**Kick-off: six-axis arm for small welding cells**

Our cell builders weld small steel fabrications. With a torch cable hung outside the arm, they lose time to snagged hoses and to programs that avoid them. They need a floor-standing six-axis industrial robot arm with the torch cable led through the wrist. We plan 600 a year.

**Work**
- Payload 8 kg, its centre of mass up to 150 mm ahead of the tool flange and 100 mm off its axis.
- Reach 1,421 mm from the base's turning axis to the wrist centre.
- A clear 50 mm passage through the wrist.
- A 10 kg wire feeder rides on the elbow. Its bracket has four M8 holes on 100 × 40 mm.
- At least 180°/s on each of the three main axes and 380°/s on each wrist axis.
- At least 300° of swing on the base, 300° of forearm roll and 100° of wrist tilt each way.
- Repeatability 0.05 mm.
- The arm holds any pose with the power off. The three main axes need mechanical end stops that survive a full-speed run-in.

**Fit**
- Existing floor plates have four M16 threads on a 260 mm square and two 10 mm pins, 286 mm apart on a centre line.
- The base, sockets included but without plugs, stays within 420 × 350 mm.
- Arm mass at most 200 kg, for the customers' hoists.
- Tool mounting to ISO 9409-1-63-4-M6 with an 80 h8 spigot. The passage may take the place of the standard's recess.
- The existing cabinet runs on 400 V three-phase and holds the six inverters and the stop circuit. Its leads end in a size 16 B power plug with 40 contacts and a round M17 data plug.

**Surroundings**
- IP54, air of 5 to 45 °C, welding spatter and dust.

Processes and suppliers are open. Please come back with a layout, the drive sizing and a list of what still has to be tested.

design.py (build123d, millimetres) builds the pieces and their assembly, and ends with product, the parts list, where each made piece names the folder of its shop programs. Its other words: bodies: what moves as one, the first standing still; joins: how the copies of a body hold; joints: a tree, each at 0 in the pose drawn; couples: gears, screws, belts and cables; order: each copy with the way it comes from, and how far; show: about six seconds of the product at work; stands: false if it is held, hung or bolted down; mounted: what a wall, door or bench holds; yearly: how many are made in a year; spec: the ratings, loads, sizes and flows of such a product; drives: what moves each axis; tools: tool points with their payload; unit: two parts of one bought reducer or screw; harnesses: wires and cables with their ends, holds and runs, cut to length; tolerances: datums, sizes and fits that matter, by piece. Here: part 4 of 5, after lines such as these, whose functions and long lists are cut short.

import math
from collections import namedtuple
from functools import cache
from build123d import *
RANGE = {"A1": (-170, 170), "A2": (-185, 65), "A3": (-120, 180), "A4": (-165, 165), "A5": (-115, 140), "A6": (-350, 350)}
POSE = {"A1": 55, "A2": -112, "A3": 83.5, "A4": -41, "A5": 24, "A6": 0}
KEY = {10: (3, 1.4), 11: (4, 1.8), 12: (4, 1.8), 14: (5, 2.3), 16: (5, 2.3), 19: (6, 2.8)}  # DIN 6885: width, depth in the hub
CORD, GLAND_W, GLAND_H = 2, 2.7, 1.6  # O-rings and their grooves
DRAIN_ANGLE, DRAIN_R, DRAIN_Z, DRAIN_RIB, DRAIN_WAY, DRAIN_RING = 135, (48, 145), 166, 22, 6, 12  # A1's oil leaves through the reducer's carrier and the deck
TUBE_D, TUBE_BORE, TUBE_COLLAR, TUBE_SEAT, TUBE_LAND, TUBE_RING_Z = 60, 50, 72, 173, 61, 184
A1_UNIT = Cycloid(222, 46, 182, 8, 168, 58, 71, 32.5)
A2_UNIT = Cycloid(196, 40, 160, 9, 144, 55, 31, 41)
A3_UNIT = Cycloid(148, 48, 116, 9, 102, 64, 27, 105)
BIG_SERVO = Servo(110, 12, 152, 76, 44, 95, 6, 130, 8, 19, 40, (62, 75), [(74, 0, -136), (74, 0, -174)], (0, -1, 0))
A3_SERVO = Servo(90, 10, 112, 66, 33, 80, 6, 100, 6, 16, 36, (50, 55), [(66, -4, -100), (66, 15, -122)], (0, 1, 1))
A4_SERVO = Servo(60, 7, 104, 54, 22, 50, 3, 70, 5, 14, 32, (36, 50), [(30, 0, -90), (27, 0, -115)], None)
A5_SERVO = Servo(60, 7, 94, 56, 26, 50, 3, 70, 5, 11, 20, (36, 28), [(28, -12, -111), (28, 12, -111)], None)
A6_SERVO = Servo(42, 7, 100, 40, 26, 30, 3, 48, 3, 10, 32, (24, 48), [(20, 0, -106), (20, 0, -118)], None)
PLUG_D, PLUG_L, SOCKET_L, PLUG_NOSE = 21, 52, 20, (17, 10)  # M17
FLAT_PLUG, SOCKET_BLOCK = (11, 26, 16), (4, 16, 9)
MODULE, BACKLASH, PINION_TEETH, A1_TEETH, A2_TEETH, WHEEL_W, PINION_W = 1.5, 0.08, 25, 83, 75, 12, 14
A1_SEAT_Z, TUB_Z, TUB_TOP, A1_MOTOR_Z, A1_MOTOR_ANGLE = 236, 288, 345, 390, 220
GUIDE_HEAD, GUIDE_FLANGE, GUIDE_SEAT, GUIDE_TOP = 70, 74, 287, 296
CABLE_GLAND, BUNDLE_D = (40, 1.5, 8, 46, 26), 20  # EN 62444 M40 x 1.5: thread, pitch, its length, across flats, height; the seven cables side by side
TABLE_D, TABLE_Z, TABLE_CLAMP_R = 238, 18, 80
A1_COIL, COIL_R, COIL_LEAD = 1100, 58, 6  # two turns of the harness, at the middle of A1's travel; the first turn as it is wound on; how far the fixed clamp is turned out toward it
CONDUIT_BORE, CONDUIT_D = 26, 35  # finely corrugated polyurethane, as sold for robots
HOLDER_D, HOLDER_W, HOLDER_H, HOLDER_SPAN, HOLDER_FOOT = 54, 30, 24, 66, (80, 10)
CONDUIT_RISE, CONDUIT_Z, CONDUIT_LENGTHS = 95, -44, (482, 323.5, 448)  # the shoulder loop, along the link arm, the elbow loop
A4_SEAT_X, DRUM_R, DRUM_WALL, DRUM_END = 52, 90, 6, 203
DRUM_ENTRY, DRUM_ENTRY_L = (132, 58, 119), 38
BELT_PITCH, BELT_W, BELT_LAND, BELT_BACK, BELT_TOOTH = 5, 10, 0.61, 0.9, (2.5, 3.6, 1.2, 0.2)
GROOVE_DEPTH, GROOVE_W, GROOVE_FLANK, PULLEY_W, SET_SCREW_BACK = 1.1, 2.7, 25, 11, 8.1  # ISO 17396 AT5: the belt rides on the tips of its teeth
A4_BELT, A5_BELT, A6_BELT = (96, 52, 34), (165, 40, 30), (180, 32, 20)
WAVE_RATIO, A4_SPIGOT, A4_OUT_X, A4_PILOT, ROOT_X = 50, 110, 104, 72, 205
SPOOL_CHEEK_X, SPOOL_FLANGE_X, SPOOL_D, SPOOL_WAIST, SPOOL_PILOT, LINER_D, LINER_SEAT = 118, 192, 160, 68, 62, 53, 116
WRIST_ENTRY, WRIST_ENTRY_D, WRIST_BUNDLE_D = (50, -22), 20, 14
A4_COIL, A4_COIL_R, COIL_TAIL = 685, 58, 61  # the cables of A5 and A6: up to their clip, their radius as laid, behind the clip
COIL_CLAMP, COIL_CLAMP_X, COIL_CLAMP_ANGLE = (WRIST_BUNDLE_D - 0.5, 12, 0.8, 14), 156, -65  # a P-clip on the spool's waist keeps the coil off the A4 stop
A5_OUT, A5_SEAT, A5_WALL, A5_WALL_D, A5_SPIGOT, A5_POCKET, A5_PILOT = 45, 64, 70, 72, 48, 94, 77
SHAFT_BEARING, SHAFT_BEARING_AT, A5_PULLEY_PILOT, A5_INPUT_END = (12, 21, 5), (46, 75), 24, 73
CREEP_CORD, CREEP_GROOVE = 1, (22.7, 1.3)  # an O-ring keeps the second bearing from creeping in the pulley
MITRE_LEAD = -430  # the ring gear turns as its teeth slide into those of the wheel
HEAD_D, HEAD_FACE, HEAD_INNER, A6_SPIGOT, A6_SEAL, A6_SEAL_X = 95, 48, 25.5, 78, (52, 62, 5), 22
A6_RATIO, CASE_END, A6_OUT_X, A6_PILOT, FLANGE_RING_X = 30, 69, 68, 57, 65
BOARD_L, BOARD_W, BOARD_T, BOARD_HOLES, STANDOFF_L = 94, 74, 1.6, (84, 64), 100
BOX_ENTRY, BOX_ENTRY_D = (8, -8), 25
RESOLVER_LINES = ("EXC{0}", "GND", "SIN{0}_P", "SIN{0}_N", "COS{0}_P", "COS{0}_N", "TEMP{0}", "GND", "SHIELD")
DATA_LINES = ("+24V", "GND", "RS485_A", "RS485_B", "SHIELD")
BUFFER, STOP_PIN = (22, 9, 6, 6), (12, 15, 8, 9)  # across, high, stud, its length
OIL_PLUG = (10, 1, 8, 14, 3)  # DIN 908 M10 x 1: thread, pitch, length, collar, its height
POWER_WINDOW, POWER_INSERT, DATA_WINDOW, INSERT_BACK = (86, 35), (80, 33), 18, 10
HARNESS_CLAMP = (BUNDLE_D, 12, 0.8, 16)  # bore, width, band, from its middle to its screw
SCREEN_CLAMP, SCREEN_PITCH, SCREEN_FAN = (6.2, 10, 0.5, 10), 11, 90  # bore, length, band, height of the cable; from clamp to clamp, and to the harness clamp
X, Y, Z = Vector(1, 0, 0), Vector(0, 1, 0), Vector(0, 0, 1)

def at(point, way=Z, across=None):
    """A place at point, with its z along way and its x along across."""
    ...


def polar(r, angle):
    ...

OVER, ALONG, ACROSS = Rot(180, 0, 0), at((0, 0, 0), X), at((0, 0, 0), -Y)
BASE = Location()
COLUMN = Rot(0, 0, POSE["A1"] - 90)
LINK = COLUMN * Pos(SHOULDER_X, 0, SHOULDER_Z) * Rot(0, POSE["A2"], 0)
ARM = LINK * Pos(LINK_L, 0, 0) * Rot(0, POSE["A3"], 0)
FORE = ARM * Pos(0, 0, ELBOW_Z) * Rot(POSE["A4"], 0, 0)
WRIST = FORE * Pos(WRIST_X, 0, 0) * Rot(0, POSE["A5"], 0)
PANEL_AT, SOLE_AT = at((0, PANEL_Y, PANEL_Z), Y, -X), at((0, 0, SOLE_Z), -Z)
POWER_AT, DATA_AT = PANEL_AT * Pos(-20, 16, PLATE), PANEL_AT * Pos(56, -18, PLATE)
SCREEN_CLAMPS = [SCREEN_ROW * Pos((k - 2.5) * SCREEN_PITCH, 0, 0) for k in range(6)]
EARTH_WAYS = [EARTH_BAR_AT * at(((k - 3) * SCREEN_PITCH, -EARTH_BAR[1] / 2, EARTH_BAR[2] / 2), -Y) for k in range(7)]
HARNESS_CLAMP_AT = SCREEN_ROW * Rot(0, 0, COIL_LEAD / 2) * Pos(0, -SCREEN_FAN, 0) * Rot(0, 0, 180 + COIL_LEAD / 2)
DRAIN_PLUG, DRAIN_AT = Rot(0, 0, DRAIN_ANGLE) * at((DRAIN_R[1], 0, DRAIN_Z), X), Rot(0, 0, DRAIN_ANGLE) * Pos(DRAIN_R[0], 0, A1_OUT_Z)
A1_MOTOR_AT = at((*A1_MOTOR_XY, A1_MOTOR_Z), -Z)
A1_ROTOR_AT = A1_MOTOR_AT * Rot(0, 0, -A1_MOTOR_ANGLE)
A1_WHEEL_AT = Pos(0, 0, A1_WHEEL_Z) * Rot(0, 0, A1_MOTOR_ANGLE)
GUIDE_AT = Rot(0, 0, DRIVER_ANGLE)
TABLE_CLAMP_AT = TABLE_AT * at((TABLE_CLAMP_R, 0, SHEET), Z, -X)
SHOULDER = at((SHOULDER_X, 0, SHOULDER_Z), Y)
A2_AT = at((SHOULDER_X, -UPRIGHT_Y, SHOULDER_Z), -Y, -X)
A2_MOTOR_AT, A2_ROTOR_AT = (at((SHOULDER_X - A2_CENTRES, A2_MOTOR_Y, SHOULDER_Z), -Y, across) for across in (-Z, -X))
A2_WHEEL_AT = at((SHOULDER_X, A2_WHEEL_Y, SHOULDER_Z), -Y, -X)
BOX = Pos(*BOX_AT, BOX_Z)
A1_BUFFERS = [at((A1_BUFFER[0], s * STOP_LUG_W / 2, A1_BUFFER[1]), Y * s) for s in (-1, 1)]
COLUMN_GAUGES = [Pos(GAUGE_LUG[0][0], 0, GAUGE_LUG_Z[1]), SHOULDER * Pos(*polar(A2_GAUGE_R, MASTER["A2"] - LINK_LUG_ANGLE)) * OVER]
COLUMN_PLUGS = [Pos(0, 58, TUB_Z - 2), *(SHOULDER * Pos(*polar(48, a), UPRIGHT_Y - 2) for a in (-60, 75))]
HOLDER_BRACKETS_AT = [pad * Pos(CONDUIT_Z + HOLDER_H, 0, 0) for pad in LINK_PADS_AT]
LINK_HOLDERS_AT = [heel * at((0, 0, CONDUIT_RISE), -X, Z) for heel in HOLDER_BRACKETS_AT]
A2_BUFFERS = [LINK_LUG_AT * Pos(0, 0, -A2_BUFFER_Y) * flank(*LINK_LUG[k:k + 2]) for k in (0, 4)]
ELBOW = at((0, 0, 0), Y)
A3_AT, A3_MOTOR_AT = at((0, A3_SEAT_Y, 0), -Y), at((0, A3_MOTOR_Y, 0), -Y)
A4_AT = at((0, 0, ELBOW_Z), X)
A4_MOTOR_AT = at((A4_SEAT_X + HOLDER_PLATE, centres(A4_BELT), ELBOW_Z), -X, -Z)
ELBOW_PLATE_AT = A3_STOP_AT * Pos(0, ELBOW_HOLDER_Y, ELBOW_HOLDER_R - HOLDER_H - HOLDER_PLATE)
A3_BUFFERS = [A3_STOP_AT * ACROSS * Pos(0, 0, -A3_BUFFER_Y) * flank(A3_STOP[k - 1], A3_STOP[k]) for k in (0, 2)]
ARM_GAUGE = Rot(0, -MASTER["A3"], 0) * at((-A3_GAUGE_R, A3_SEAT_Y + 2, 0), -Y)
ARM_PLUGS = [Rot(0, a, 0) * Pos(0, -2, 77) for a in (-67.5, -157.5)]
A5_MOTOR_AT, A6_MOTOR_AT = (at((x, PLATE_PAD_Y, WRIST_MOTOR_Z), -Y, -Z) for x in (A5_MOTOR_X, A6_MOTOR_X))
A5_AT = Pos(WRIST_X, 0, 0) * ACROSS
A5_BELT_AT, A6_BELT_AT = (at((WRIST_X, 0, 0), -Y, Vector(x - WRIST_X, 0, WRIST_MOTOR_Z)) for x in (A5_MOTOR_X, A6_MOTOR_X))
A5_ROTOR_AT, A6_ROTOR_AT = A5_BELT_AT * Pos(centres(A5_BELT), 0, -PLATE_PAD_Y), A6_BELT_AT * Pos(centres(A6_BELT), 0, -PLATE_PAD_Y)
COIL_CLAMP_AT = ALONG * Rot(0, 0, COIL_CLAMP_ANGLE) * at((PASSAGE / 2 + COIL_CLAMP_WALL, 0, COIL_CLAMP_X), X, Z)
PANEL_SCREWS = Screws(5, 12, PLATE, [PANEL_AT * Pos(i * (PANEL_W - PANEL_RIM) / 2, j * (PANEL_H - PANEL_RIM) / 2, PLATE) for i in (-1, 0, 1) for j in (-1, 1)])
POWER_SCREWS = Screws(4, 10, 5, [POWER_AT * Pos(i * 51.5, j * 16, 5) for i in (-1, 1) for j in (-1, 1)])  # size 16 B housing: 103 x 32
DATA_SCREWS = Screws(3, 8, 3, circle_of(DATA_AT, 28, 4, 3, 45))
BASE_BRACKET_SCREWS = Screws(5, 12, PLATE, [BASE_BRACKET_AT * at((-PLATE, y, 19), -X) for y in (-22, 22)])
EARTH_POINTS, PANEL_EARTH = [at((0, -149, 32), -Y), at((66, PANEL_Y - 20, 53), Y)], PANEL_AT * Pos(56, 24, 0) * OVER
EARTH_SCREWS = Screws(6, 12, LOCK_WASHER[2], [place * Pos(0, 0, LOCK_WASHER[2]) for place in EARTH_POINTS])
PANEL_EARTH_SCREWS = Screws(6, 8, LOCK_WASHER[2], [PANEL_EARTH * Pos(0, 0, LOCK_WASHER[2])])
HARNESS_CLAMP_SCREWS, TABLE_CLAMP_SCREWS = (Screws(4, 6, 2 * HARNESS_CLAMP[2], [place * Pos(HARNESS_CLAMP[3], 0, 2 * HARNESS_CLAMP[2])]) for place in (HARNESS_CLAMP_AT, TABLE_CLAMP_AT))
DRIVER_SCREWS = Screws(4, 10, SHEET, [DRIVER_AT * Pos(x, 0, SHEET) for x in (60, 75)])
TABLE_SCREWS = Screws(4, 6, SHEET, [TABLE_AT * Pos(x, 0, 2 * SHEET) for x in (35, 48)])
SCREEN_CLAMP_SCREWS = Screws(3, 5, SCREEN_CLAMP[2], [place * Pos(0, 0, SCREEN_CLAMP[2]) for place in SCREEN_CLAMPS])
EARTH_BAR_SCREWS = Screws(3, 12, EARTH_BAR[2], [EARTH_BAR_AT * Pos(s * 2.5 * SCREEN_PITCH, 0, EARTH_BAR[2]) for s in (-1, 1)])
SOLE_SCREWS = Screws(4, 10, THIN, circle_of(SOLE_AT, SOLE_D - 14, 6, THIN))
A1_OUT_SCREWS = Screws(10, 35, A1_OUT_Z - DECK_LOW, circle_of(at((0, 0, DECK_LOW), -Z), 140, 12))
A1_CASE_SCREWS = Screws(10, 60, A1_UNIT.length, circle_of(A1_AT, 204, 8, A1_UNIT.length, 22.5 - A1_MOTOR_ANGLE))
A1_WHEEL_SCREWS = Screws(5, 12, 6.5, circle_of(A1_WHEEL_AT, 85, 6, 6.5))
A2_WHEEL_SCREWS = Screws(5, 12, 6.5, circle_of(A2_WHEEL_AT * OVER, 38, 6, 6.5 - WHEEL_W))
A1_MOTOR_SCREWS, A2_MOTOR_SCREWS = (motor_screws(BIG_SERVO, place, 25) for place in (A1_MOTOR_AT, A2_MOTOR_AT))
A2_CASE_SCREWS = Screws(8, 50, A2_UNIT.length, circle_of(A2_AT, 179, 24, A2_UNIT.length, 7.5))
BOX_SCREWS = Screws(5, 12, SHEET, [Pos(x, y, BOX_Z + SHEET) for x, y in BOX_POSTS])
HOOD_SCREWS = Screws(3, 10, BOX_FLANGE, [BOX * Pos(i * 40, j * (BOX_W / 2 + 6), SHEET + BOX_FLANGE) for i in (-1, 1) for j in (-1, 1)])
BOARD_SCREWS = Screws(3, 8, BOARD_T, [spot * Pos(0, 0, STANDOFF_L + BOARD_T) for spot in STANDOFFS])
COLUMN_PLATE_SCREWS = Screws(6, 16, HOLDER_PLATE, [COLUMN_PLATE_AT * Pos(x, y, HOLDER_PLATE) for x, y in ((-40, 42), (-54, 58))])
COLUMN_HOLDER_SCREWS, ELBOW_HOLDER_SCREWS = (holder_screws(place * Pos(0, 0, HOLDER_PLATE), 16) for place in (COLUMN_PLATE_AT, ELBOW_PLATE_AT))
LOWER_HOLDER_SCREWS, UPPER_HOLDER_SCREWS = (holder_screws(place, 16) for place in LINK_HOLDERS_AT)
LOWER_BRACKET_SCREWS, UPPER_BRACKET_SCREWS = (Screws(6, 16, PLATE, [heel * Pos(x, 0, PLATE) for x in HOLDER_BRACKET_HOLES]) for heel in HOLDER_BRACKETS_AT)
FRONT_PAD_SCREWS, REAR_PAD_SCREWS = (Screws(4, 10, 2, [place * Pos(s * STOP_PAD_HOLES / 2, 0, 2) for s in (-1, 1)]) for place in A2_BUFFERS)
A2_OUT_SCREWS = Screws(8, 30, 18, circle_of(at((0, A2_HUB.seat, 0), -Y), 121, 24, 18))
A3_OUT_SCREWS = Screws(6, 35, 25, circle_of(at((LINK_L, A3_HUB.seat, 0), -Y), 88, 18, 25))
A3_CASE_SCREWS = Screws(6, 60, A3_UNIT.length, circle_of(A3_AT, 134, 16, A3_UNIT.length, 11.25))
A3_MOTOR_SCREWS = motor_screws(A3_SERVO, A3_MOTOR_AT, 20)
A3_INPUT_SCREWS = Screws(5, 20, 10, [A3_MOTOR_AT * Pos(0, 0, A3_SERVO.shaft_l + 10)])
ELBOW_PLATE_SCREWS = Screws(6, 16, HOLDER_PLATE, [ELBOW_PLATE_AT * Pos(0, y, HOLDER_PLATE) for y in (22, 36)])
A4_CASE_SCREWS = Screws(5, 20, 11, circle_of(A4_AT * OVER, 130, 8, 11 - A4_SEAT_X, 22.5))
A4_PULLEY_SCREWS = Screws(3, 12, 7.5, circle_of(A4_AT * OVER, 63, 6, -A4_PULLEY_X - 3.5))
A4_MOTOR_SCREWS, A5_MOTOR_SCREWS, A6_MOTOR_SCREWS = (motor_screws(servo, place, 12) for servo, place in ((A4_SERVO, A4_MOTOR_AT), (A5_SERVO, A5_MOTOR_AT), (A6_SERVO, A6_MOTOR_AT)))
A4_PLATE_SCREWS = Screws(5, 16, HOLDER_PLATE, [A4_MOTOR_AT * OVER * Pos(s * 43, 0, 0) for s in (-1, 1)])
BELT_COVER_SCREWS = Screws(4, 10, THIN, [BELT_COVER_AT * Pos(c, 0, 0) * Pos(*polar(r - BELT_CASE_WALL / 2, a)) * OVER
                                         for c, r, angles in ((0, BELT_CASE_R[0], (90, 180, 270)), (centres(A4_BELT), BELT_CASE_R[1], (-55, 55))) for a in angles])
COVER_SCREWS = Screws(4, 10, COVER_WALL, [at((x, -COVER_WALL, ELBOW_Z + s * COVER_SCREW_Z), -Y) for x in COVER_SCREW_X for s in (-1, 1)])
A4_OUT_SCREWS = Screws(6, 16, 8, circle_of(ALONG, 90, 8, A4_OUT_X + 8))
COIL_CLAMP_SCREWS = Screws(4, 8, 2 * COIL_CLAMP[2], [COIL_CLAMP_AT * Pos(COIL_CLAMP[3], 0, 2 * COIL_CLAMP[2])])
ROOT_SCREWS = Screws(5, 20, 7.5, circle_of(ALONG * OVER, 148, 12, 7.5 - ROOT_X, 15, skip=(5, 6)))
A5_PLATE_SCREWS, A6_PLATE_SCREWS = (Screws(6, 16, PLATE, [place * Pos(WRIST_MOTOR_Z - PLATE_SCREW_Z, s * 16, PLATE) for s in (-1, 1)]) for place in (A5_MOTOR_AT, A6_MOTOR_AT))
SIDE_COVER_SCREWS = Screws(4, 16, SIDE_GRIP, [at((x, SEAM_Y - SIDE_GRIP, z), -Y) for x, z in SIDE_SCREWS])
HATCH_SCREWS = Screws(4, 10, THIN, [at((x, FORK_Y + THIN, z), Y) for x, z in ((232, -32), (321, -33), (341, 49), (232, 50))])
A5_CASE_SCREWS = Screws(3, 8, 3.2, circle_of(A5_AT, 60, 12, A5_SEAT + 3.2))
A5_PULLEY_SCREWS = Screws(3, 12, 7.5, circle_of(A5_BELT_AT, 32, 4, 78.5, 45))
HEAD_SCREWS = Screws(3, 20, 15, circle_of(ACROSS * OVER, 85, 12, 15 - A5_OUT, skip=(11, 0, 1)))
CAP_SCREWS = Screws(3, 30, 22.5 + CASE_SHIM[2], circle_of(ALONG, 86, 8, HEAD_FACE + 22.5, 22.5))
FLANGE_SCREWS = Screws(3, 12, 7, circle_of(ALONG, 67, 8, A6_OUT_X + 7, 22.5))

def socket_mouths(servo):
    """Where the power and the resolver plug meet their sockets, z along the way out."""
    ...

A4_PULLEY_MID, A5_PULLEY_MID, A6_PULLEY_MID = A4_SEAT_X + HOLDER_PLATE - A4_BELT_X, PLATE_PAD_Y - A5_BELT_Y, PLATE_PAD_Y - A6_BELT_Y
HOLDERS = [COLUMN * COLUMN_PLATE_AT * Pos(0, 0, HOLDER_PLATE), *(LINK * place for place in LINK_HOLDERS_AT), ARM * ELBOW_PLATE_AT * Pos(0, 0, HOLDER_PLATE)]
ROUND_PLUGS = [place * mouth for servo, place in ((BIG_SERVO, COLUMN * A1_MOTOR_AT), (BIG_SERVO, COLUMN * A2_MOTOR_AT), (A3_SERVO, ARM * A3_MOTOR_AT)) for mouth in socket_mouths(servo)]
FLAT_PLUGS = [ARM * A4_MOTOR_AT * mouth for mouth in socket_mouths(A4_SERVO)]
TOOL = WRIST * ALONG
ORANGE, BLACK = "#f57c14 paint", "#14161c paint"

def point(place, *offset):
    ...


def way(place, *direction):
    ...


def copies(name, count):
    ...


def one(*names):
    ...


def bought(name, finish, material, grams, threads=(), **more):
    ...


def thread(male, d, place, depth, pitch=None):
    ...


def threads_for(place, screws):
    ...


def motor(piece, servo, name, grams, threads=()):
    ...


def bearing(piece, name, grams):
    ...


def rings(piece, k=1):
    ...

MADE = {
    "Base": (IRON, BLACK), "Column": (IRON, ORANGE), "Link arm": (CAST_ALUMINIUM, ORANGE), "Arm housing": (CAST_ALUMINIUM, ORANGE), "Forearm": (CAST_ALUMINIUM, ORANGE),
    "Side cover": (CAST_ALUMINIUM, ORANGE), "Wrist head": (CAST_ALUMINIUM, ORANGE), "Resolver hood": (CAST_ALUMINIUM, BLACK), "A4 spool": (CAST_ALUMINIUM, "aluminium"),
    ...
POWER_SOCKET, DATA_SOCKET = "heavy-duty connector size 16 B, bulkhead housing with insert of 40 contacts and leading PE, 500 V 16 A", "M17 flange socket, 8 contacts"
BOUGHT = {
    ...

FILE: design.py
    **motor("Main motor", BIG_SERVO, "AC servo motor 2 kW, 6.4 N m, 4500 rpm, shaft seal, resolver, 24 V brake 9 N m", (6300, 2100)),
    **motor("A3 motor", A3_SERVO, "AC servo motor 1 kW, 3.2 N m, 5000 rpm, shaft seal, resolver, 24 V brake 4.5 N m", (3200, 1000), threads_for(A3_MOTOR_AT, A3_INPUT_SCREWS)),
    **motor("A4 motor", A4_SERVO, "AC servo motor 400 W, 1.27 N m, 6000 rpm, resolver, 24 V brake 1.3 N m", (1250, 500)),
    **motor("A5 motor", A5_SERVO, "AC servo motor 200 W, 0.64 N m, 6000 rpm, resolver, 24 V brake 1.3 N m", (1100, 280)),
    **motor("A6 motor", A6_SERVO, "AC servo motor 150 W, 0.48 N m, 6000 rpm, resolver, 24 V brake 0.5 N m", (700, 230)),
    **bearing("A1 wheel bearing", "ball bearing 6814, 70 x 90 x 10, 12 kN", 135),
    **bearing("A1 pinion bearing", "sealed ball bearing 6907-2RS, greased for life, 35 x 55 x 10, 9.5 kN", 75),
    **bearing("A2 wheel bearing", "ball bearing 6003, 17 x 35 x 10, 6 kN", 39),
    **bearing("A6 shaft bearing", "sealed ball bearing 6801, clearance C3, 12 x 21 x 5, 1.9 kN", 6),
    "A1 shaft seal": bought("rotary shaft seal 60 x 80 x 8, type A, nbr", "black rubber", "rubber NBR", 28),
    "A4 shaft seal": bought("V-ring seal VL-160 for shafts of 155 to 165, nbr", "black rubber", "rubber NBR", 20),
    "A6 shaft seal": bought("rotary shaft seal 52 x 62 x 5, type A, fkm", "black rubber", "rubber FKM", 9),
    "V-ring": bought("V-ring seal VA-55 for shafts of 53 to 58, nbr", "black rubber", "rubber NBR", 5),
    **{f"{name} O-ring": bought(f"O-ring {d - 4} x {CORD} NBR", "black rubber", "rubber NBR", round(d / 80, 1))
       for name, d in (("Cable tube", TUBE_LAND), ("A1 reducer", A1_UNIT.spigot), ("A2 reducer", A2_UNIT.spigot), ("A3 reducer", A3_UNIT.spigot), ("Main motor", BIG_SERVO.spigot), ("A3 motor", A3_SERVO.spigot),
                       ("Drain", DRAIN_RING), ("A5 reducer", A5_PILOT), ("A6 reducer", A6_SPIGOT), ("Tool flange", A6_PILOT))},
    **{f"{axis} belt": bought(f"timing belt AT5, 10 wide, endless, {belt[0] * BELT_PITCH} long, {belt[0]} teeth", "black rubber", "rubber", round(belt[0] * 0.17), flexible=True)
       for axis, belt in (("A4", A4_BELT), ("A5", A5_BELT), ("A6", A6_BELT))},
    **{f"{axis} motor pulley": bought(f"timing pulley AT5, {belt[2]} teeth, 10 mm belt, bore {servo.shaft}, keyway", "aluminium", "aluminium 6061", grams,
                                      [thread(False, 3, at((servo.shaft / 2 + 7, 0, middle - SET_SCREW_BACK), X), 7 - KEY[servo.shaft][1])])
       for axis, belt, servo, middle, grams in (("A4", A4_BELT, A4_SERVO, A4_PULLEY_MID, 94), ("A5", A5_BELT, A5_SERVO, A5_PULLEY_MID, 60), ("A6", A6_BELT, A6_SERVO, A6_PULLEY_MID, 40))},
    "Mitre wheel": bought("ground spiral mitre gear, module 1.5, 48 teeth, 35 degrees right hand, case-hardened, bore 12 P7 with keyway", "bright steel", "hardened steel", 125),
    "Mitre ring gear": bought("ground spiral mitre gear, module 1.5, 48 teeth, 35 degrees left hand, case-hardened, bore 58", "bright steel", "hardened steel", 55),
    "Key": bought("round-ended shaft key 4 x 4 x 10, steel C45", "bright steel", "steel", 1.1),
    "Mitre wheel shim": bought("shim ring 17.5 x 20.8 x 0.5, from a set of 0.2 to 0.8 in steps of 0.05", "bright steel", "spring steel", 0.4),
    "Wave spring": bought("wave spring washer for bearings of 21, 17.6 x 20.6 x 0.25, free height 3.5, 25 N at 2", "stainless steel", "spring steel", 0.2, flexible=True),
    "A5 pulley O-ring": bought(f"O-ring {SHAFT_BEARING[1]} x {CREEP_CORD} NBR", "black rubber", "rubber NBR", 0.1),
    "Circlip": bought("shaft circlip DIN 471 12 x 1, groove 11.5 x 1.1", "blackened steel", "spring steel", 0.5, flexible=True),
    "Earth lock washer": bought("serrated lock washer DIN 6798 A 6.4", "zinc steel", "spring steel", 0.3),
    "Pinion set screw, thread lock": {"bought": "ISO4026 M5x5"},
    "Pulley set screw, thread lock": {"bought": "ISO4026 M3x5"},
    "Oil plug": bought("magnetic screw plug DIN908 M10x1 with sealing ring", "zinc steel", "steel", 7, [thread(True, OIL_PLUG[0], BASE, OIL_PLUG[2], OIL_PLUG[1])]),
    **{name: bought("polyurethane stop buffer 22 x 9 with stud M6", colour, "rubber", 7, [thread(True, BUFFER[2], BASE, BUFFER[3])]) for name, colour in (("Stop buffer", "white plastic"), ("Elbow stop buffer", "#f57c14 plastic"))},
    "A4 stop pin": bought("hardened dowel pin 12 m6 x 40, steel, ISO 8734", "ground steel", "hardened steel, 60 HRC", 35.5),
    "A4 buffer sleeve": bought("polyurethane bush 11.5 x 18 x 13, 90 Shore A", "white plastic", "rubber", 2),
    "Shoulder stop buffer": bought("polyurethane stop buffer 46 x 28 x 20 on a steel back, 92 Shore A, two sunk holes for M4", "white plastic", "rubber", 45),
    "Coil clamp": bought("cushioned P-clip for 13 to 14 mm, band 12 wide, M4", "zinc steel", "steel", 6),
    "Harness clamp": bought("cushioned P-clip 20 mm, band 12 wide, M4", "zinc steel", "steel", 8),
    "Screen clamp": bought("EMC spring clip for one bared cable screen of 4 to 7 mm, tinned, M3", "zinc steel", "spring steel", 1.5, flexible=True),
    "Earth bar": bought("earth terminal bar, 7 ways for ferrules of 0.25 to 6 mm2", "brass", "brass", 30),
    "Cable gland": bought("cable gland M40 x 1.5 with O-ring and slit insert for 7 cables of 4 to 7.5 mm, IP 66", "nickel", "brass", 130, [thread(True, CABLE_GLAND[0], BASE, CABLE_GLAND[2], CABLE_GLAND[1])]),
    "Wrist stop pin": bought("hardened stop pin M8 with polyurethane buffer sleeve 12 x 15", "white plastic", "hardened steel", 10, [thread(True, STOP_PIN[2], BASE, STOP_PIN[3])]),
    "Standoff": bought("hexagon standoff M3 x 100, male and female", "zinc steel", "steel", 24, [thread(True, 3, BASE, 6), thread(False, 3, Pos(0, 0, STANDOFF_L), 9)]),
    "Box grommet": bought("rubber grommet 25 x 19 for 3 mm sheet", "black rubber", "rubber EPDM", 3, flexible=True),
    "Cable bush": bought("slit rubber strain relief bush 20 x 14", "black rubber", "rubber EPDM", 3),
    "Conduit holder": bought("hinged holder for corrugated conduit 35", "#1c1e24 plastic", "PA6", 60),
    "Motor plug": bought("M17 cable plug with screen clamp and gland, 9 contacts, 630 V 14 A", "nickel", "zinc", 55, [thread(True, PLUG_NOSE[0], BASE, PLUG_NOSE[1], 1)]),
    "Flat plug": bought("low angled servo motor plug, 10 contacts, 600 V 5 A", "black plastic", "PBT-GF30", 9),
    "Power socket": bought(POWER_SOCKET, "grey paint", "aluminium", 130),
    "Power insert": bought(POWER_SOCKET, "grey plastic", "PC", 90),
    "Data socket": bought(DATA_SOCKET, "nickel", "zinc", 30),
    "Data insert": bought(DATA_SOCKET, "black plastic", "PBT-GF30", 5),
}

# The frame of each body's link; then each set of screws: the body that it moves with, and the set
FRAMES = {"base": BASE, "column": COLUMN, "A1 input": COLUMN, "A2 input": COLUMN, "link arm": LINK, "arm": ARM, "A3 rotor": ARM, "A4 input": ARM, "forearm": FORE, "A5 input": FORE, "head": WRIST, "flange": WRIST}
SCREWS = {name: (body, screws) for body, sets in {
    "base": {"Panel": PANEL_SCREWS, "Power socket": POWER_SCREWS, "Data socket": DATA_SCREWS, "Base bracket": BASE_BRACKET_SCREWS, "Earth": EARTH_SCREWS, "A1 carrier": A1_OUT_SCREWS,
             "Panel earth": PANEL_EARTH_SCREWS, "Screen clamp": SCREEN_CLAMP_SCREWS, "Harness clamp": HARNESS_CLAMP_SCREWS, "Earth bar": EARTH_BAR_SCREWS, "Base cover": SOLE_SCREWS},
    "column": {"A1 case": A1_CASE_SCREWS, "A1 motor": A1_MOTOR_SCREWS, "A2 motor": A2_MOTOR_SCREWS, "A2 case": A2_CASE_SCREWS, "Box": BOX_SCREWS, "Hood": HOOD_SCREWS, "Board": BOARD_SCREWS,
               "Column plate": COLUMN_PLATE_SCREWS, "Column holder": COLUMN_HOLDER_SCREWS, "Driver": DRIVER_SCREWS, "Table": TABLE_SCREWS, "Table clamp": TABLE_CLAMP_SCREWS},
    "A1 input": {"A1 wheel": A1_WHEEL_SCREWS},
    "A2 input": {"A2 wheel": A2_WHEEL_SCREWS},
    "link arm": {"A2 carrier": A2_OUT_SCREWS, "A3 carrier": A3_OUT_SCREWS, "Lower holder": LOWER_HOLDER_SCREWS, "Upper holder": UPPER_HOLDER_SCREWS,
                 "Lower bracket": LOWER_BRACKET_SCREWS, "Upper bracket": UPPER_BRACKET_SCREWS, "Front buffer": FRONT_PAD_SCREWS, "Rear buffer": REAR_PAD_SCREWS},
    "arm": {"A3 case": A3_CASE_SCREWS, "A3 motor": A3_MOTOR_SCREWS, "Elbow plate": ELBOW_PLATE_SCREWS, "Elbow holder": ELBOW_HOLDER_SCREWS, "A4 case": A4_CASE_SCREWS, "A4 motor": A4_MOTOR_SCREWS,
            "A4 plate": A4_PLATE_SCREWS, "Belt cover": BELT_COVER_SCREWS, "Drive cover": COVER_SCREWS},
    "A3 rotor": {"A3 input": A3_INPUT_SCREWS},
    "A4 input": {"A4 pulley": A4_PULLEY_SCREWS},
    "forearm": {"A4 output": A4_OUT_SCREWS, "Root": ROOT_SCREWS, "A5 motor": A5_MOTOR_SCREWS, "A6 motor": A6_MOTOR_SCREWS, "A5 plate": A5_PLATE_SCREWS, "A6 plate": A6_PLATE_SCREWS,
                "A5 case": A5_CASE_SCREWS, "Side cover": SIDE_COVER_SCREWS, "Hatch": HATCH_SCREWS, "Coil clamp": COIL_CLAMP_SCREWS},
    "A5 input": {"A5 pulley": A5_PULLEY_SCREWS},
    "head": {"Head": HEAD_SCREWS, "Cap": CAP_SCREWS},
    "flange": {"Flange": FLANGE_SCREWS},
}.items() for name, screws in sets.items()}
PAINTED_SCREWS, BRIGHT_SCREWS = ("A2 case", "A2 carrier", "A3 case", "A3 carrier"), ("Earth", "Panel earth", "Earth bar", "Screen clamp", "A1 motor", "A2 motor", "A3 motor", "Panel", "Power socket", "Data socket")
# Screws that turn, keep a belt's tension, or hold a conduit holder, its plate, the harness, a buffer or a sheet cover go in with thread lock.
LOCKED_SCREWS = ("A1 wheel", "A2 wheel", "Flange", "A3 input", "A4 pulley", "A5 pulley", "A4 plate", "A5 plate", "A6 plate", "Lower bracket", "Upper bracket", "Coil clamp",
                 "Column holder", "Lower holder", "Upper holder", "Elbow holder", "Column plate", "Elbow plate", "Base cover", "Belt cover", "Hatch", "Harness clamp", "Driver", "Table", "Table clamp", "Front buffer", "Rear buffer")


def screw_name(name):
    return f"{name} screw" + ", thread lock" * (name in LOCKED_SCREWS)


BODIES = {
    "base": [],
    "column": one("Column", "A1 reducer case", "A1 reducer O-ring", "A1 wheel bearing outer ring", "A1 shaft seal", "A1 pinion bearing outer ring", "A2 reducer case", "A2 reducer O-ring",
                  "A2 wheel bearing outer ring", "Box floor", "Box grommet", "Resolver board", "Resolver hood", "Cable guide", "Cable driver", "Cable table", "Cable gland", "Column plate", "Conduit holder")
    + ["Harness clamp-2"] + copies("Main motor", 2) + copies("Main motor O-ring", 2) + copies("Standoff", 4) + copies("Motor plug", 4) + copies("Stop buffer", 2) + copies("Gauge bush", 2) + copies("Oil plug", 3),
    "link arm": one("Link arm", "A2 reducer carrier", "A3 reducer carrier") + ["Conduit holder-2", "Conduit holder-3"] + copies("Holder bracket", 2) + copies("Shoulder stop buffer", 2),
    "arm": one("Arm housing", "A3 reducer case", "A3 reducer O-ring", "A3 motor", "A3 motor O-ring", "Elbow plate", "A4 reducer case", "A4 motor", "A4 motor plate", "A4 belt", "Belt cover", "Drive cover")
    + ["Conduit holder-4", "Cable bush-2", "Motor plug-5", "Motor plug-6", "Flat plug-1", "Flat plug-2", "Elbow stop buffer-1", "Elbow stop buffer-2", "Gauge bush-3", "Oil plug-4", "Oil plug-5"],
    "forearm": one("Forearm", "A4 reducer output", "A4 spool", "Liner", "Cable bush", "Side cover", "Hatch", "A5 motor", "A5 motor plate", "A6 motor", "A6 motor plate", "A5 belt", "A6 belt", "A5 reducer case")
    + one("Wrist stop pin", "A4 stop pin", "A4 buffer sleeve", "V-ring", "A4 shaft seal", "Coil clamp"),
    "head": one("Wrist head", "A5 reducer output", "A5 reducer O-ring", "A6 reducer case", "A6 reducer O-ring", "A6 reducer shim", "A6 shaft seal", "Guard ring"),
    "flange": one("Tool flange", "Tool flange O-ring", "A6 reducer output"),
    "A1 input": one("A1 reducer input", "A1 wheel", "A1 wheel bearing inner ring"),
    "A1 rotor": one("Main motor rotor", "A1 pinion", "A1 pinion bearing inner ring", "Pinion set screw, thread lock"),
    "A2 input": one("A2 reducer input", "A2 wheel", "A2 wheel bearing inner ring"),
    "A2 rotor": ["Main motor rotor-2", "A2 pinion-1", "Pinion set screw, thread lock-2"],
    "A3 rotor": one("A3 motor rotor", "A3 reducer input"),
    "A4 input": one("A4 reducer input", "A4 pulley"),
    "A4 rotor": one("A4 motor rotor", "A4 motor pulley", "Pulley set screw, thread lock"),
    "A5 input": one("A5 reducer input", "A5 pulley", "Mitre wheel shim", "Wave spring", "A5 pulley O-ring") + copies("A6 shaft bearing outer ring", 2),
    "A5 rotor": ["A5 motor rotor-1", "A5 motor pulley-1", "Pulley set screw, thread lock-2"],
    "A6 input": one("A6 reducer input", "Mitre ring gear"),
    "A6 shaft": one("A6 shaft", "A6 pulley", "A6 pulley flange", "Mitre wheel") + copies("Key", 2) + copies("Circlip", 2) + copies("A6 shaft bearing inner ring", 2),
    "A6 rotor": ["A6 motor rotor-1", "A6 motor pulley-1", "Pulley set screw, thread lock-3"],
}
for name, (body, screws) in SCREWS.items():
    BODIES[body] += copies(screw_name(name), len(screws.spots))


def fit(place, d, z, band, position=None):
    """A round face that the drawing holds closer than usual: its band, and the zone of its axis."""
    return {"at": point(place, d / 2, 0, z), "size": band, **({"position": position} if position else {})}


def face_at(place, r, z, band):
    """A flat face that the drawing holds closer than usual, plus or minus."""
    return {"at": point(place, r, 0, z), "place": band}


def held(*features):
    return {"general": "ISO 2768-mK", "features": list(features)}


def hinge(name, on, moves, place):
    limits = {"range": [end - POSE[name] for end in RANGE[name]]} if name in RANGE else {}
    return {"name": name, "type": "hinge", "on": on, "moves": moves, "at": point(place), "axis": way(place), **limits}


def put(names, place=None, travel=40, **more):
    return {"put": [names] if isinstance(names, str) else names, **({"from": way(place), "travel": travel} if place else {}), **more}


def moves(frame, *steps):
    return [point(Location((0, 0, 0), tuple(frame.orientation)), *step) for step in steps]


def screw_in(name, travel=5):
    body, screws = SCREWS[name]
    return put(copies(screw_name(name), len(screws.spots)), FRAMES[body] * screws.spots[0], screws.length + travel)


def each(name, first, frame, places):
    return [put(f"{name}-{first + k}", frame * place, 15) for k, place in enumerate(places)]


def group(name, *steps):
    return {"group": name, "steps": list(steps)}


def belt_motor(axis, k, place, rotor_at):
    return group(f"{axis} motor", put(one(f"{axis} motor", f"{axis} motor rotor")), put(f"{axis} motor plate-1", place), screw_in(f"{axis} motor", 120),
                 put(f"{axis} motor pulley-1", place), put(f"Pulley set screw, thread lock-{k}", rotor_at * ALONG, 20))


# A belt is not wound: it is laid round the motor's pulley and slipped over the driven one, and the motor is then drawn back in its slots
# The A6 pulley has two flanges, so it is laid into its belt and slides on to the shaft with it; its circlip follows.
# The gear rooms of A1 to A3 are filled with oil through their plugs, and the wrist's sealed gear room with fluid grease; neither is drawn
ORDER = [
    put("Base-1"), put("Cable tube-1", BASE, 120), put("Cable tube O-ring-1", BASE, 120), *each("Earth lock washer", 1, BASE, EARTH_POINTS), *each("Earth screw", 1, BASE, EARTH_POINTS[:1]),
    put("Drain O-ring-1", BASE, 90), put("Oil plug-6", DRAIN_PLUG),
    group("A1 input", put("A1 reducer input-1"), put("A1 wheel-1", BASE), screw_in("A1 wheel"), put(rings("A1 wheel bearing"), BASE)),
    group("A1 reducer", put(one("A1 reducer case", "A1 reducer carrier")), put("A1 reducer O-ring-1", BASE), put("@A1 input", BASE, 60)),
    group("cable guide", put("Cable guide-1"), put("Cable gland-1", BASE)),
    group("column", put("Column-1"), put("@cable guide", OVER, 100), put("A1 shaft seal-1", OVER, 200), put("@A1 reducer", OVER, 200), screw_in("A1 case"),
          *each("Stop buffer", 1, COLUMN, A1_BUFFERS), *each("Gauge bush", 1, COLUMN, COLUMN_GAUGES), *each("Oil plug", 1, COLUMN, COLUMN_PLUGS)),
    put("@column", BASE, 200), screw_in("A1 carrier"),
    group("table", put("Cable table-1"), put("Cable driver-1", BASE), screw_in("Table"), put("Harness clamp-2", BASE), screw_in("Table clamp")),
    put("@table", OVER, 110), screw_in("Driver"), put("Base cover-1", SOLE_AT, 15), screw_in("Base cover"),
    group("column holder", put("Column plate-1"), put("Conduit holder-1", BASE), screw_in("Column holder")),
    put("@column holder", path=moves(COLUMN, (0, 18, 0), (150, 0, 0))), screw_in("Column plate"),
    group("A2 input", put("A2 reducer input-1"), put("A2 wheel-1", COLUMN * SHOULDER), screw_in("A2 wheel"), put(rings("A2 wheel bearing"), COLUMN * SHOULDER)),
    group("A2 reducer", put(one("A2 reducer case", "A2 reducer carrier")), put("A2 reducer O-ring-1", COLUMN * SHOULDER), put("@A2 input", COLUMN * SHOULDER, 60)),
    put("@A2 reducer", COLUMN * A2_AT, 170), screw_in("A2 case"),
    group("A1 motor", put(one("Main motor", "Main motor rotor")), put("Main motor O-ring-1", OVER)),
    group("A1 pinion", put("A1 pinion-1"), put(rings("A1 pinion bearing"), BASE, 90), put("@A1 motor", BASE), put("Pinion set screw, thread lock-1", COLUMN * A1_ROTOR_AT * ALONG, 20)),
    put("@A1 pinion", BASE, 150), screw_in("A1 motor"),
    group("A2 motor", put(["Main motor-2", "Main motor rotor-2"]), put("Main motor O-ring-2", COLUMN * A2_AT), put("A2 pinion-1", COLUMN * A2_AT), put("Pinion set screw, thread lock-2", COLUMN * A2_ROTOR_AT * ALONG, 20)),
    put("@A2 motor", COLUMN * SHOULDER, 60), screw_in("A2 motor"),
    put("Box floor-1", BASE), screw_in("Box"), put("Box grommet-1", BASE), put(copies("Standoff", 4), BASE), put("Resolver board-1", BASE), screw_in("Board"),
    group("link arm", put("Link arm-1"), *each("Shoulder stop buffer", 1, LINK, A2_BUFFERS), screw_in("Front buffer", 15), screw_in("Rear buffer", 15)),
    put("@link arm", LINK * ACROSS, 60), screw_in("A2 carrier"),
    *each("Holder bracket", 1, LINK, HOLDER_BRACKETS_AT), screw_in("Lower bracket"), screw_in("Upper bracket"),
    *each("Conduit holder", 2, LINK, LINK_HOLDERS_AT), screw_in("Lower holder"), screw_in("Upper holder"),
    group("A3 reducer", put(one("A3 reducer case", "A3 reducer carrier")), put("A3 reducer O-ring-1", ARM * ELBOW)),
    group("A3 motor", put(one("A3 motor", "A3 motor rotor")), put("A3 motor O-ring-1", ARM * ACROSS), put("A3 reducer input-1", ARM * ACROSS), screw_in("A3 input", 20)),
    group("arm", put("Arm housing-1"), *each("Elbow stop buffer", 1, ARM, A3_BUFFERS), *each("Gauge bush", 3, ARM, [ARM_GAUGE]), *each("Oil plug", 4, ARM, ARM_PLUGS),
          put("@A3 reducer", ARM * ACROSS, 100), screw_in("A3 case"), put("@A3 motor", ARM * ELBOW, 60), screw_in("A3 motor"),
          put("Elbow plate-1", ARM * ELBOW_PLATE_AT), screw_in("Elbow plate"), put("Conduit holder-4", ARM * ELBOW_PLATE_AT * ACROSS, 70), screw_in("Elbow holder")),
    put("@arm", ARM * ELBOW, 70), screw_in("A3 carrier"),
    group("head", put("Wrist head-1"), put("A6 shaft seal-1", TOOL)), group("flange", put("Tool flange-1"), put("Tool flange O-ring-1", TOOL * OVER, 50)),
    group("A6 input", put("A6 reducer input-1"), put("Mitre ring gear-1", TOOL * OVER)), group("A6 reducer", put(one("A6 reducer case", "A6 reducer output")), put("A6 reducer O-ring-1", TOOL * OVER), put("@A6 input", TOOL * OVER)),
    group("A6 shaft", put("A6 shaft-1"), put(rings("A6 shaft bearing"), FORE * ELBOW), put("Key-1", FORE * A6_BELT_AT * ALONG), put("Mitre wheel-1", FORE * ELBOW), put("Circlip-1", FORE * ELBOW)),
    group("A5 pulley", put("A5 pulley-1"), put("A5 pulley O-ring-1", FORE * ELBOW)), group("A6 pulley", put("A6 pulley-1"), put("A6 pulley flange-1", FORE * ACROSS)),
    belt_motor("A5", 2, FORE * A5_MOTOR_AT, FORE * A5_ROTOR_AT), belt_motor("A6", 3, FORE * A6_MOTOR_AT, FORE * A6_ROTOR_AT),

    group("spool", put("A4 spool-1"), put("Liner-1", FORE * ALONG * OVER), put("A4 stop pin-1", FORE * ALONG), put("A4 buffer sleeve-1", FORE * ALONG * OVER, 20), put("A4 shaft seal-1", FORE * ALONG),
          put(one("A4 reducer case", "A4 reducer output", "A4 reducer input"), FORE * ALONG * OVER, 100), screw_in("A4 output"), put("Coil clamp-1", FORE * COIL_CLAMP_AT, 60), screw_in("Coil clamp")),
    group("wrist", put("Forearm-1"), put("Wrist stop pin-1", FORE * ELBOW), put(one("A5 reducer case", "A5 reducer output", "A5 reducer input"), FORE * ELBOW), screw_in("A5 case"),
          put("A5 reducer O-ring-1", FORE * ELBOW), put("Mitre wheel shim-1", FORE * ELBOW), put("@A6 shaft", FORE * ELBOW, 70), put("Wave spring-1", FORE * ACROSS), put(rings("A6 shaft bearing", 2), FORE * ACROSS),
          put("Key-2", FORE * A6_BELT_AT * ALONG, 10), put("@A5 pulley", FORE * ACROSS), screw_in("A5 pulley"),
          put("@head", FORE * ELBOW), screw_in("Head"), put("A6 reducer shim-1", TOOL), put("@A6 reducer", path=moves(TOOL, (0, 0, 6), (0, 0, 34)), lead=MITRE_LEAD, at=point(TOOL)),
          put("Guard ring-1", TOOL), screw_in("Cap"), put("@flange", TOOL, 70), screw_in("Flange"),
          put("@A5 motor", FORE * ACROSS, 150), screw_in("A5 plate"), put("A5 belt-1", in_place="wound"), put("@A6 motor", FORE * ACROSS, 150), screw_in("A6 plate"),
          put("@A6 pulley", FORE * ACROSS), put("A6 belt-1", in_place="wound"), put("Circlip-2", FORE * ACROSS), put("@spool", FORE * ALONG * OVER),
          *(put(f"Root screw-{k + 1}", path=moves(FORE, (-ROOT_SCREWS.length - 10, 0, 0), (0, spot.position.Y, spot.position.Z))) for k, spot in enumerate(ROOT_SCREWS.spots))),
    belt_motor("A4", 1, ARM * A4_MOTOR_AT, ARM * A4_MOTOR_AT), put("@A4 motor", path=moves(ARM, (40, 0, 0), (0, 100, 0))), screw_in("A4 plate"),
    put("@wrist", path=moves(ARM, (46, 0, 0), (0, -7.5, -2), (170, 0, 0))), screw_in("A4 case"), put("A4 pulley-1", ARM * A4_MOTOR_AT), screw_in("A4 pulley"), put("A4 belt-1", in_place="wound"),
    group("bracket", put("Base bracket-1"), put(copies("Screen clamp", 6), BASE), screw_in("Screen clamp", 15), put("Earth bar-1", BASE), screw_in("Earth bar"), put("Harness clamp-1", BASE), screw_in("Harness clamp")),
    group("panel", put("Connector panel-1"), put(one("Power socket", "Power insert"), PANEL_AT), screw_in("Power socket"), put(one("Data socket", "Data insert"), PANEL_AT), screw_in("Data socket"),
          put("@bracket", ACROSS), screw_in("Base bracket"), put("Earth lock washer-3", PANEL_EARTH), screw_in("Panel earth")),
    *each("Motor plug", 1, BASE, ROUND_PLUGS[:4]), *(put(f"Motor plug-{k + 1}", path=moves(ROUND_PLUGS[k], (0, 0, 15)) + moves(ARM, (40, 0, 0), (0, 150, 0))) for k in (4, 5)),
    *each("Flat plug", 1, BASE, FLAT_PLUGS),
    put("Cable bush-2", ARM * OVER, 20), put("Cable bush-1", FORE * ALONG * OVER, 20), put("Earth screw-2", EARTH_POINTS[1]), put("@panel", path=moves(BASE, (0, 60, 0), (-10, 0, 0), (0, 120, 0))), screw_in("Panel"),
    put("Resolver hood-1", BASE, 130), screw_in("Hood", 120), put("Belt cover-1", ARM * A4_MOTOR_AT), screw_in("Belt cover"), put("V-ring-1", ARM * A4_MOTOR_AT),
    put("Drive cover-1", ARM * ACROSS, 100), screw_in("Drive cover"),
    put("Hatch-1", FORE * ELBOW), screw_in("Hatch"), put("Side cover-1", FORE * ACROSS), screw_in("Side cover"),
]


def end(place, out=(0, 0, 1), **words):
    return {**words, "at": point(place), "out": way(place, *out)}


def hold(place, along, **words):
    return {**words, "at": point(place), "along": way(place, *along)}


def led(frame, *points):
    return [point(frame, *p) for p in points]


def a1_coil():
    """The harness lies in a greased spiral from the fixed clamp to that on the table; it widens and narrows as A1 turns."""
    first, last = BUNDLE_AT.position, DRIVEN_AT.position
    start = math.degrees(math.atan2(first.Y, first.X))
    wrap = 720 + start - math.degrees(math.atan2(last.Y, last.X))
    return led(BASE, *((*polar(COIL_R + (TABLE_CLAMP_R - COIL_R) * angle / wrap, start - angle), first.Z + (last.Z - first.Z) * angle / wrap) for angle in range(90, int(wrap) - 60, 45)))


def a4_coil():
    """The harness winds round the spool from the bush in the drum to its clip; the coil widens and narrows as A4 turns."""
    wrap, start = 720 + POSE["A4"] + COIL_CLAMP_ANGLE, DRUM_ENTRY[0]
    return led(ARM * A4_AT, *((*polar(A4_COIL_R, angle), start + (COIL_CLAMP_X - start) * angle / wrap) for angle in range(0, wrap - 90, 45)))


# The cabinet holds the six inverters, the brake drivers, the 24 V supply and the two-channel stop circuit, which cuts inverters and brakes.
# Rails: 3 x 400 V from each inverter and 24 V for each brake (0.3 to 0.9 A) come through the power socket and go to the motor's power plug;
# 24 V, 0.25 A and RS-485 come through the data socket and go to J7 of the resolver board, which makes its own 15 V, 5 V and 3.3 V.
# Each motor's resolver and PT1000 hang on J1 to J6 of that board, whose last pins take the screens to the column.
# Each motor has one sheathed, screened 600 V cable. In the base its screen is bared and pushed into a spring clamp of its own, which earths it all round; at the motor it ends in the plug.
# Behind the clamp the cores and the screen's drain wire go on to their group of the insert's contacts, and the earth core to its own way of the earth bar.
# Earth bar, base and panel are bonded to the insert's leading PE contact, which also earths the socket's housing.
# The harness is made and tested on a board; it is let down through the gland and A1, and only then are its crimped contacts pushed into the two inserts.
MOTOR_CABLE_D = {1: 7.2, 0.5: 6.2, 0.25: 5.4}  # by mm2; the cores have thin ETFE insulation
MOTOR_WIRES = {1: (1, 4.8, 0.9), 2: (1, 4.8, 0.9), 3: (0.5, 2.6, 0.6), 4: (0.5, 1.3, 0.3), 5: (0.25, 0.7, 0.3), 6: (0.25, 0.4, 0.3)}  # mm2, phase amps, brake amps
CORE_COLOURS = ("white", "brown", "green", "yellow", "grey", "pink", "blue", "red")
MOTOR_LINES = (("U", "brown"), ("V", "black"), ("W", "grey"), ("BRAKE_24V", "red"), ("BRAKE_GND", "blue"))


def motor_cores(axis):
    """Net, pin of the motor's plug, colour, mm2 and amps of each core and of the screen's drain wire."""
    mm2, amps, brake = MOTOR_WIRES[axis]
    live = [(f"A{axis}_{line}", k + 1, colour, *((0.25, brake) if "BRAKE" in line else (mm2, amps))) for k, (line, colour) in enumerate(MOTOR_LINES)]
    return live + [(f"A{axis}_SHIELD", 6, "white", 0.25, 0), ("PE", 7, "green-yellow", mm2, 0)]


def signal_cores(lines, amps):
    """The last is the screen's drain wire."""
    return [[net, str(k + 1), str(k + 1), *(("black", 0) if net == "SHIELD" else (CORE_COLOURS[k], amps))] for k, net in enumerate(lines)]


PLUG_NAMES = [f"A{axis} {kind}" for axis in MOTOR_WIRES for kind in ("power", "resolver")]
WRIST_SOCKETS = [(name, FORE * place * mouth) for name, servo, place in (("A5 motor-1", A5_SERVO, A5_MOTOR_AT), ("A6 motor-1", A6_SERVO, A6_MOTOR_AT)) for mouth in socket_mouths(servo)]
CONDUIT = f"conduit {CONDUIT_BORE}"
BUNDLE_AT, DRIVEN_AT = (place * Pos(0, 0, BUNDLE_D / 2 + HARNESS_CLAMP[2]) for place in (HARNESS_CLAMP_AT, COLUMN * TABLE_CLAMP_AT))
INSERT_AT, GLAND_TOP = POWER_AT * Pos(0, 0, -INSERT_BACK), COLUMN * Pos(0, 0, GUIDE_TOP + CABLE_GLAND[4])
SCREENS = {axis: place * Pos(0, 0, SCREEN_CLAMP[3]) for axis, place in zip(MOTOR_WIRES, SCREEN_CLAMPS)}
HARNESSES = [{
    "name": "Arm", "after": "Flat plug-2",
    "ends": {
        **{f"contacts {axis}": end(INSERT_AT * Pos((3 - axis) * SCREEN_PITCH, 4, 0), -Z, on="Power socket-1", drawn="Power insert-1", by="heavy-duty 6", amps=16, fitted_in_place=True, keyed="numbered contacts") for axis in SCREENS},
        **{f"jacket {axis}": hold(place * Pos(0, SCREEN_CLAMP[1], 0), Y, by="strip") for axis, place in SCREENS.items()},
        **{f"earth {axis}": end(EARTH_WAYS[axis], on="Earth bar-1", by="ferrule") for axis in SCREENS},
        "data": end(DATA_AT * Pos(0, 0, -INSERT_BACK), -Z, on="Data socket-1", drawn="Data insert-1", by="M17 8", fitted_in_place=True),
        **{f"J{k}": {"board": "Resolver board-1", "ref": f"J{k}", "keyed": "axis number on a sleeve"} for k in range(1, 8)},
        **{PLUG_NAMES[k]: end(place * Pos(0, 0, PLUG_L), on=("Main motor-1", "Main motor-2", "A3 motor-1")[k // 2], drawn=f"Motor plug-{k + 1}", by="M17 9", keyed="coded insert")
           for k, place in enumerate(ROUND_PLUGS)},
        **{PLUG_NAMES[6 + k]: end(place * Pos(FLAT_PLUG[1] - 9, 0, 4), X, on="A4 motor-1", drawn=f"Flat plug-{k + 1}", by="Micro-Fit 2x5", keyed="coded housing") for k, place in enumerate(FLAT_PLUGS)},
        **{PLUG_NAMES[8 + k]: end(place, on=name, by=f"Micro-Fit 2x{4 + k % 2}", row=way(place, *X), keyed="length of the lead") for k, (name, place) in enumerate(WRIST_SOCKETS)},
    },
    "holds": {
        "base": hold(BUNDLE_AT, Y, by="Harness clamp-1"),
        **{f"screen {axis}": hold(place, Y, by=f"Screen clamp-{axis}") for axis, place in SCREENS.items()},
        "table": hold(DRIVEN_AT, Y, by="Harness clamp-2"),
        "gland": hold(GLAND_TOP * Pos(0, 0, -6), Z, by="Cable gland-1"),
        "column": hold(GLAND_TOP * Pos(0, 9, 22), (0, 0.55, 0.8)),
        "tub": hold(COLUMN * Pos(16, 74, 352), (0.6, 0.5, -0.6)),
        "box": hold(COLUMN * BOX * Pos(*BOX_ENTRY, 14), Z),
        # The conduit can turn in its holders; they are taken as fixed clamps
        **{f"holder {k + 1}": hold(place * Pos(0, 0, HOLDER_H), Y, by=f"Conduit holder-{k + 1}") for k, place in enumerate(HOLDERS)},
        "entry": hold(ARM * Pos(DRUM_ENTRY) * Pos(0, 0, 4), Z, by="Cable bush-2"),
        "spool": hold(FORE * COIL_CLAMP_AT * Pos(0, 0, COIL_CLAMP[0] / 2 + COIL_CLAMP[2]), -Y, by="Coil clamp-1"),
        "bush": hold(FORE * ALONG * Pos(*WRIST_ENTRY, SPOOL_FLANGE_X + 4), Z, by="Cable bush-1"),
    },
    "runs": [
        *(["base", fan, f"screen {axis}", SCREEN_CLAMP[1], f"jacket {axis}", 74 - 4 * axis, f"contacts {axis}"] for axis, fan in zip(SCREENS, (96.5, 93, 91, 90.5, 91.5, 94.5))),
        *([f"jacket {axis}", 56 - 3.5 * axis, f"earth {axis}"] for axis in SCREENS),
        ["data", 228, *led(BASE, (-52, 115, 76), (0, 66, 88)), "base"],
        {"via": ["table", 422, *led(COLUMN * GUIDE_AT, (48, -38, 29), (10, -22, 42), (0, 0, 85)), "gland"], "cover": "ties"}, ["gland", 30, "column"],
        *({"via": via, "cover": "braid"} for via in (
            ["base", A1_COIL, *a1_coil(), "table"],
            ["column", 70, "tub"],
            ["column", 228, *led(COLUMN, (-14, 35, 420), (-10, 45, 490), (10, 45, 526)), "A1 power"],
            ["tub", 270, *led(COLUMN, (4, 92, 395), (0, 130, 452), (-30, 165, 435), (-35, 170, 395)), "A2 power"],
            ["tub", 200, *led(COLUMN, (100, 75, 322)), "holder 1"],
            ["holder 4", 107, "A3 power"], ["holder 4", 183, "A4 power"], ["holder 4", 111, "entry"])),
        ["tub", 285, *led(COLUMN, (10, 95, 390), (4, 75, 520), (16, 45, 564)), "A1 resolver"],
        ["tub", 200, *led(COLUMN, (10, 100, 375), (-32, 170, 376)), "A2 resolver"],
        ["tub", 145, *led(COLUMN, (-25, 80, 310)), "box"],
        *(["box", length, f"J{k + 1}"] for k, length in enumerate((90, 85, 90, 90, 85, 90, 95))),
        *({"via": [f"holder {k + 1}", length, f"holder {k + 2}"], "cover": CONDUIT} for k, length in enumerate(CONDUIT_LENGTHS)),
        ["holder 4", 126, "A3 resolver"], ["holder 4", 195, "A4 resolver"],
        {"via": ["entry", A4_COIL, *a4_coil(), "spool", COIL_TAIL, "bush"], "cover": "braid"},
        *(["bush", length, name] for name, length in zip(PLUG_NAMES[8:], (140, 165, 95, 95))),
    ],
    "wires": [[net, f"earth {axis}.1" if net == "PE" else f"contacts {axis}.{pin}", f"jacket {axis}.{pin}", f"{mm2} mm2 flex 600 V {colour}", amps]
              for axis in MOTOR_WIRES for net, pin, colour, mm2, amps in motor_cores(axis)],
    "cables": [
        {"kind": "2x2x0.14+1x0.14 screened robot cable", "d": 4.4, "from": "data", "to": "J7", "cores": signal_cores(DATA_LINES, 0.25)},
        *({"kind": "4x2x0.14+1x0.14 screened robot cable", "d": 5.4, "from": f"J{axis}", "to": f"A{axis} resolver", "cores": signal_cores([net.format(axis) for net in RESOLVER_LINES], 0.03)} for axis in MOTOR_WIRES),
        *({"kind": f"4x{MOTOR_WIRES[axis][0]}+2x0.25+1x0.25 screened robot cable 600 V", "d": MOTOR_CABLE_D[MOTOR_WIRES[axis][0]], "from": f"jacket {axis}", "to": f"A{axis} power",
           "cores": [[net, str(pin), str(pin), f"{colour} {mm2} mm2", amps] for net, pin, colour, mm2, amps in motor_cores(axis)]} for axis in MOTOR_WIRES)],
}, {
    "name": "Earth", "after": "Flat plug-2",
    "ends": {
        "PE": end(INSERT_AT * Pos(POWER_INSERT[0] / 2 - 4, 4, 0), -Z, on="Power insert-1", by="ferrule"),
        "bar": end(EARTH_WAYS[0], on="Earth bar-1", by="ferrule"),
        "base": end(EARTH_POINTS[1], -X, on="Earth screw-2", by="ring M6", row=way(EARTH_POINTS[1])),
        "panel": end(PANEL_EARTH, (-0.3, 1, 0), on="Panel earth screw-1", by="ring M6", row=way(PANEL_EARTH)),
        "bond": hold(Pos(-24, 118, 102), (-0.6, -1, 0), by="splice"),
    },
    "runs": [["PE", 55, "bond"], ["bar", 55, "bond"], ["panel", 95, *led(BASE, (-45, 150, 80)), "bond"], ["base", 160, *led(BASE, (0, 158, 53), (-26, 150, 70)), "bond"]],
    "wires": [["PE", "bond.1", f"{to}.1", "4 mm2 flex green-yellow"] for to in ("PE", "bar", "base", "panel")],
}]

product = {
    "name": "Six-axis hollow-wrist industrial robot arm, 8 kg, 1421 mm",
    "yearly": 600,
    "pieces": {
        **{name: {"folder": name.lower().replace(" ", "_"), "material": material, "finish": finish} for name, (material, finish) in MADE.items()},
        **BOUGHT,
        **{screw_name(name): {"bought": f"ISO4762 M{screws.m}x{screws.length}", "finish": ORANGE if name in PAINTED_SCREWS else "zinc steel" if name in BRIGHT_SCREWS else "blackened steel"}
           for name, (_, screws) in SCREWS.items()},
    },
    "bodies": BODIES,
    # The ring gear is shrunk on hot. Shaft seals and cable bushes hold by their rubber's oversize, and are drawn as they sit
    "joins": [[*pair, "press"] for pair in (
        one("Cable tube", "Base"), one("A1 shaft seal", "Column"), one("A6 shaft seal", "Wrist head"), one("Liner", "A4 spool"), one("Cable bush", "A4 spool"), one("Mitre ring gear", "A6 reducer input"),
        one("Cable guide", "Column"), one("A4 shaft seal", "A4 spool"), one("A6 pulley flange", "A6 pulley"), one("V-ring", "Liner"), one("A4 stop pin", "A4 spool"), one("A4 buffer sleeve", "A4 stop pin"),
        one("Gauge bush", "Column"), ("Gauge bush-2", "Column-1"), ("Gauge bush-3", "Arm housing-1"), ("Cable bush-2", "Arm housing-1"),
        one("Flat plug", "A4 motor"), ("Flat plug-2", "A4 motor-1"),  # these latch on their sockets
        one("A1 wheel bearing inner ring", "A1 reducer input"), one("A1 pinion bearing inner ring", "A1 pinion"), one("A2 wheel bearing inner ring", "A2 reducer input"),
        one("Mitre wheel", "A6 shaft"), *((ring, "A6 shaft-1") for ring in copies("A6 shaft bearing inner ring", 2)))],
    # The ranges are the controller's, which also keeps the forearm off the column when A2 and A3 are folded together.
    # The A6 shaft runs in the A5 reducer's input and pulley; its hinge is put on the head, against which its mitre gears count its turns
    "joints": [
        hinge("A1", "base", "column", Pos(0, 0, A1_SEAT_Z - 25)), hinge("A2", "column", "link arm", COLUMN * A2_AT * Pos(0, 0, 20) * OVER), hinge("A3", "link arm", "arm", ARM * A3_AT * Pos(0, 0, 25) * OVER),
        hinge("A4", "arm", "forearm", ARM * A4_AT * Pos(0, 0, 90)), hinge("A5", "forearm", "head", FORE * A5_AT * Pos(0, 0, 52) * OVER), hinge("A6", "head", "flange", TOOL * Pos(0, 0, A6_OUT_X - 7)),
        *(hinge(name, on, name, place) for name, on, place in (
            ("A1 input", "column", A1_WHEEL_AT), ("A1 rotor", "column", COLUMN * A1_MOTOR_AT * OVER), ("A2 input", "column", COLUMN * A2_WHEEL_AT), ("A2 rotor", "column", COLUMN * A2_MOTOR_AT),
            ("A3 rotor", "arm", ARM * A3_MOTOR_AT), ("A4 input", "arm", ARM * A4_AT * Pos(0, 0, A4_SEAT_X)), ("A4 rotor", "arm", ARM * A4_MOTOR_AT * OVER),
            ("A5 input", "forearm", FORE * A5_AT * Pos(0, 0, A5_SEAT)), ("A5 rotor", "forearm", FORE * A5_MOTOR_AT), ("A6 shaft", "head", FORE * A5_AT * Pos(0, 0, A5_SEAT)),
            ("A6 input", "head", TOOL * Pos(0, 0, HEAD_FACE)), ("A6 rotor", "forearm", FORE * A6_MOTOR_AT))),
    ],
    "couples": [
        {"follows": "A1 input", "drive": "A1", "ratio": A1_UNIT.ratio, "between": one("A1 reducer input", "A1 reducer carrier"), "unit": True},
        {"follows": "A1 rotor", "drive": "A1 input", "ratio": -A1_TEETH / PINION_TEETH, "between": one("A1 pinion", "A1 wheel")},
        {"follows": "A2 input", "drive": "A2", "ratio": -A2_UNIT.ratio, "between": one("A2 reducer input", "A2 reducer carrier"), "unit": True},
        {"follows": "A2 rotor", "drive": "A2 input", "ratio": -A2_TEETH / PINION_TEETH, "between": one("A2 pinion", "A2 wheel")},
        {"follows": "A3 rotor", "drive": "A3", "ratio": A3_UNIT.ratio, "between": one("A3 reducer input", "A3 reducer carrier"), "unit": True},
        {"follows": "A4 input", "drive": "A4", "ratio": -WAVE_RATIO, "between": one("A4 reducer input", "A4 reducer output"), "unit": True},
        {"follows": "A4 rotor", "drive": "A4 input", "between": one("A4 motor pulley", "A4 pulley"), "belt": "A4 belt-1"},
        {"follows": "A5 input", "drive": "A5", "ratio": WAVE_RATIO, "between": one("A5 reducer input", "A5 reducer output"), "unit": True},
        {"follows": "A5 rotor", "drive": "A5 input", "between": one("A5 motor pulley", "A5 pulley"), "belt": "A5 belt-1"},
        {"follows": "A6 input", "drive": "A6", "ratio": -A6_RATIO, "between": one("A6 reducer input", "A6 reducer output"), "unit": True},
        {"follows": "A6 shaft", "drive": "A6 input", "ratio": -1, "between": one("Mitre wheel", "Mitre ring gear")},
        {"follows": "A6 rotor", "drive": "A6 shaft", "between": one("A6 motor pulley", "A6 pulley"), "belt": "A6 belt-1"},
    ],
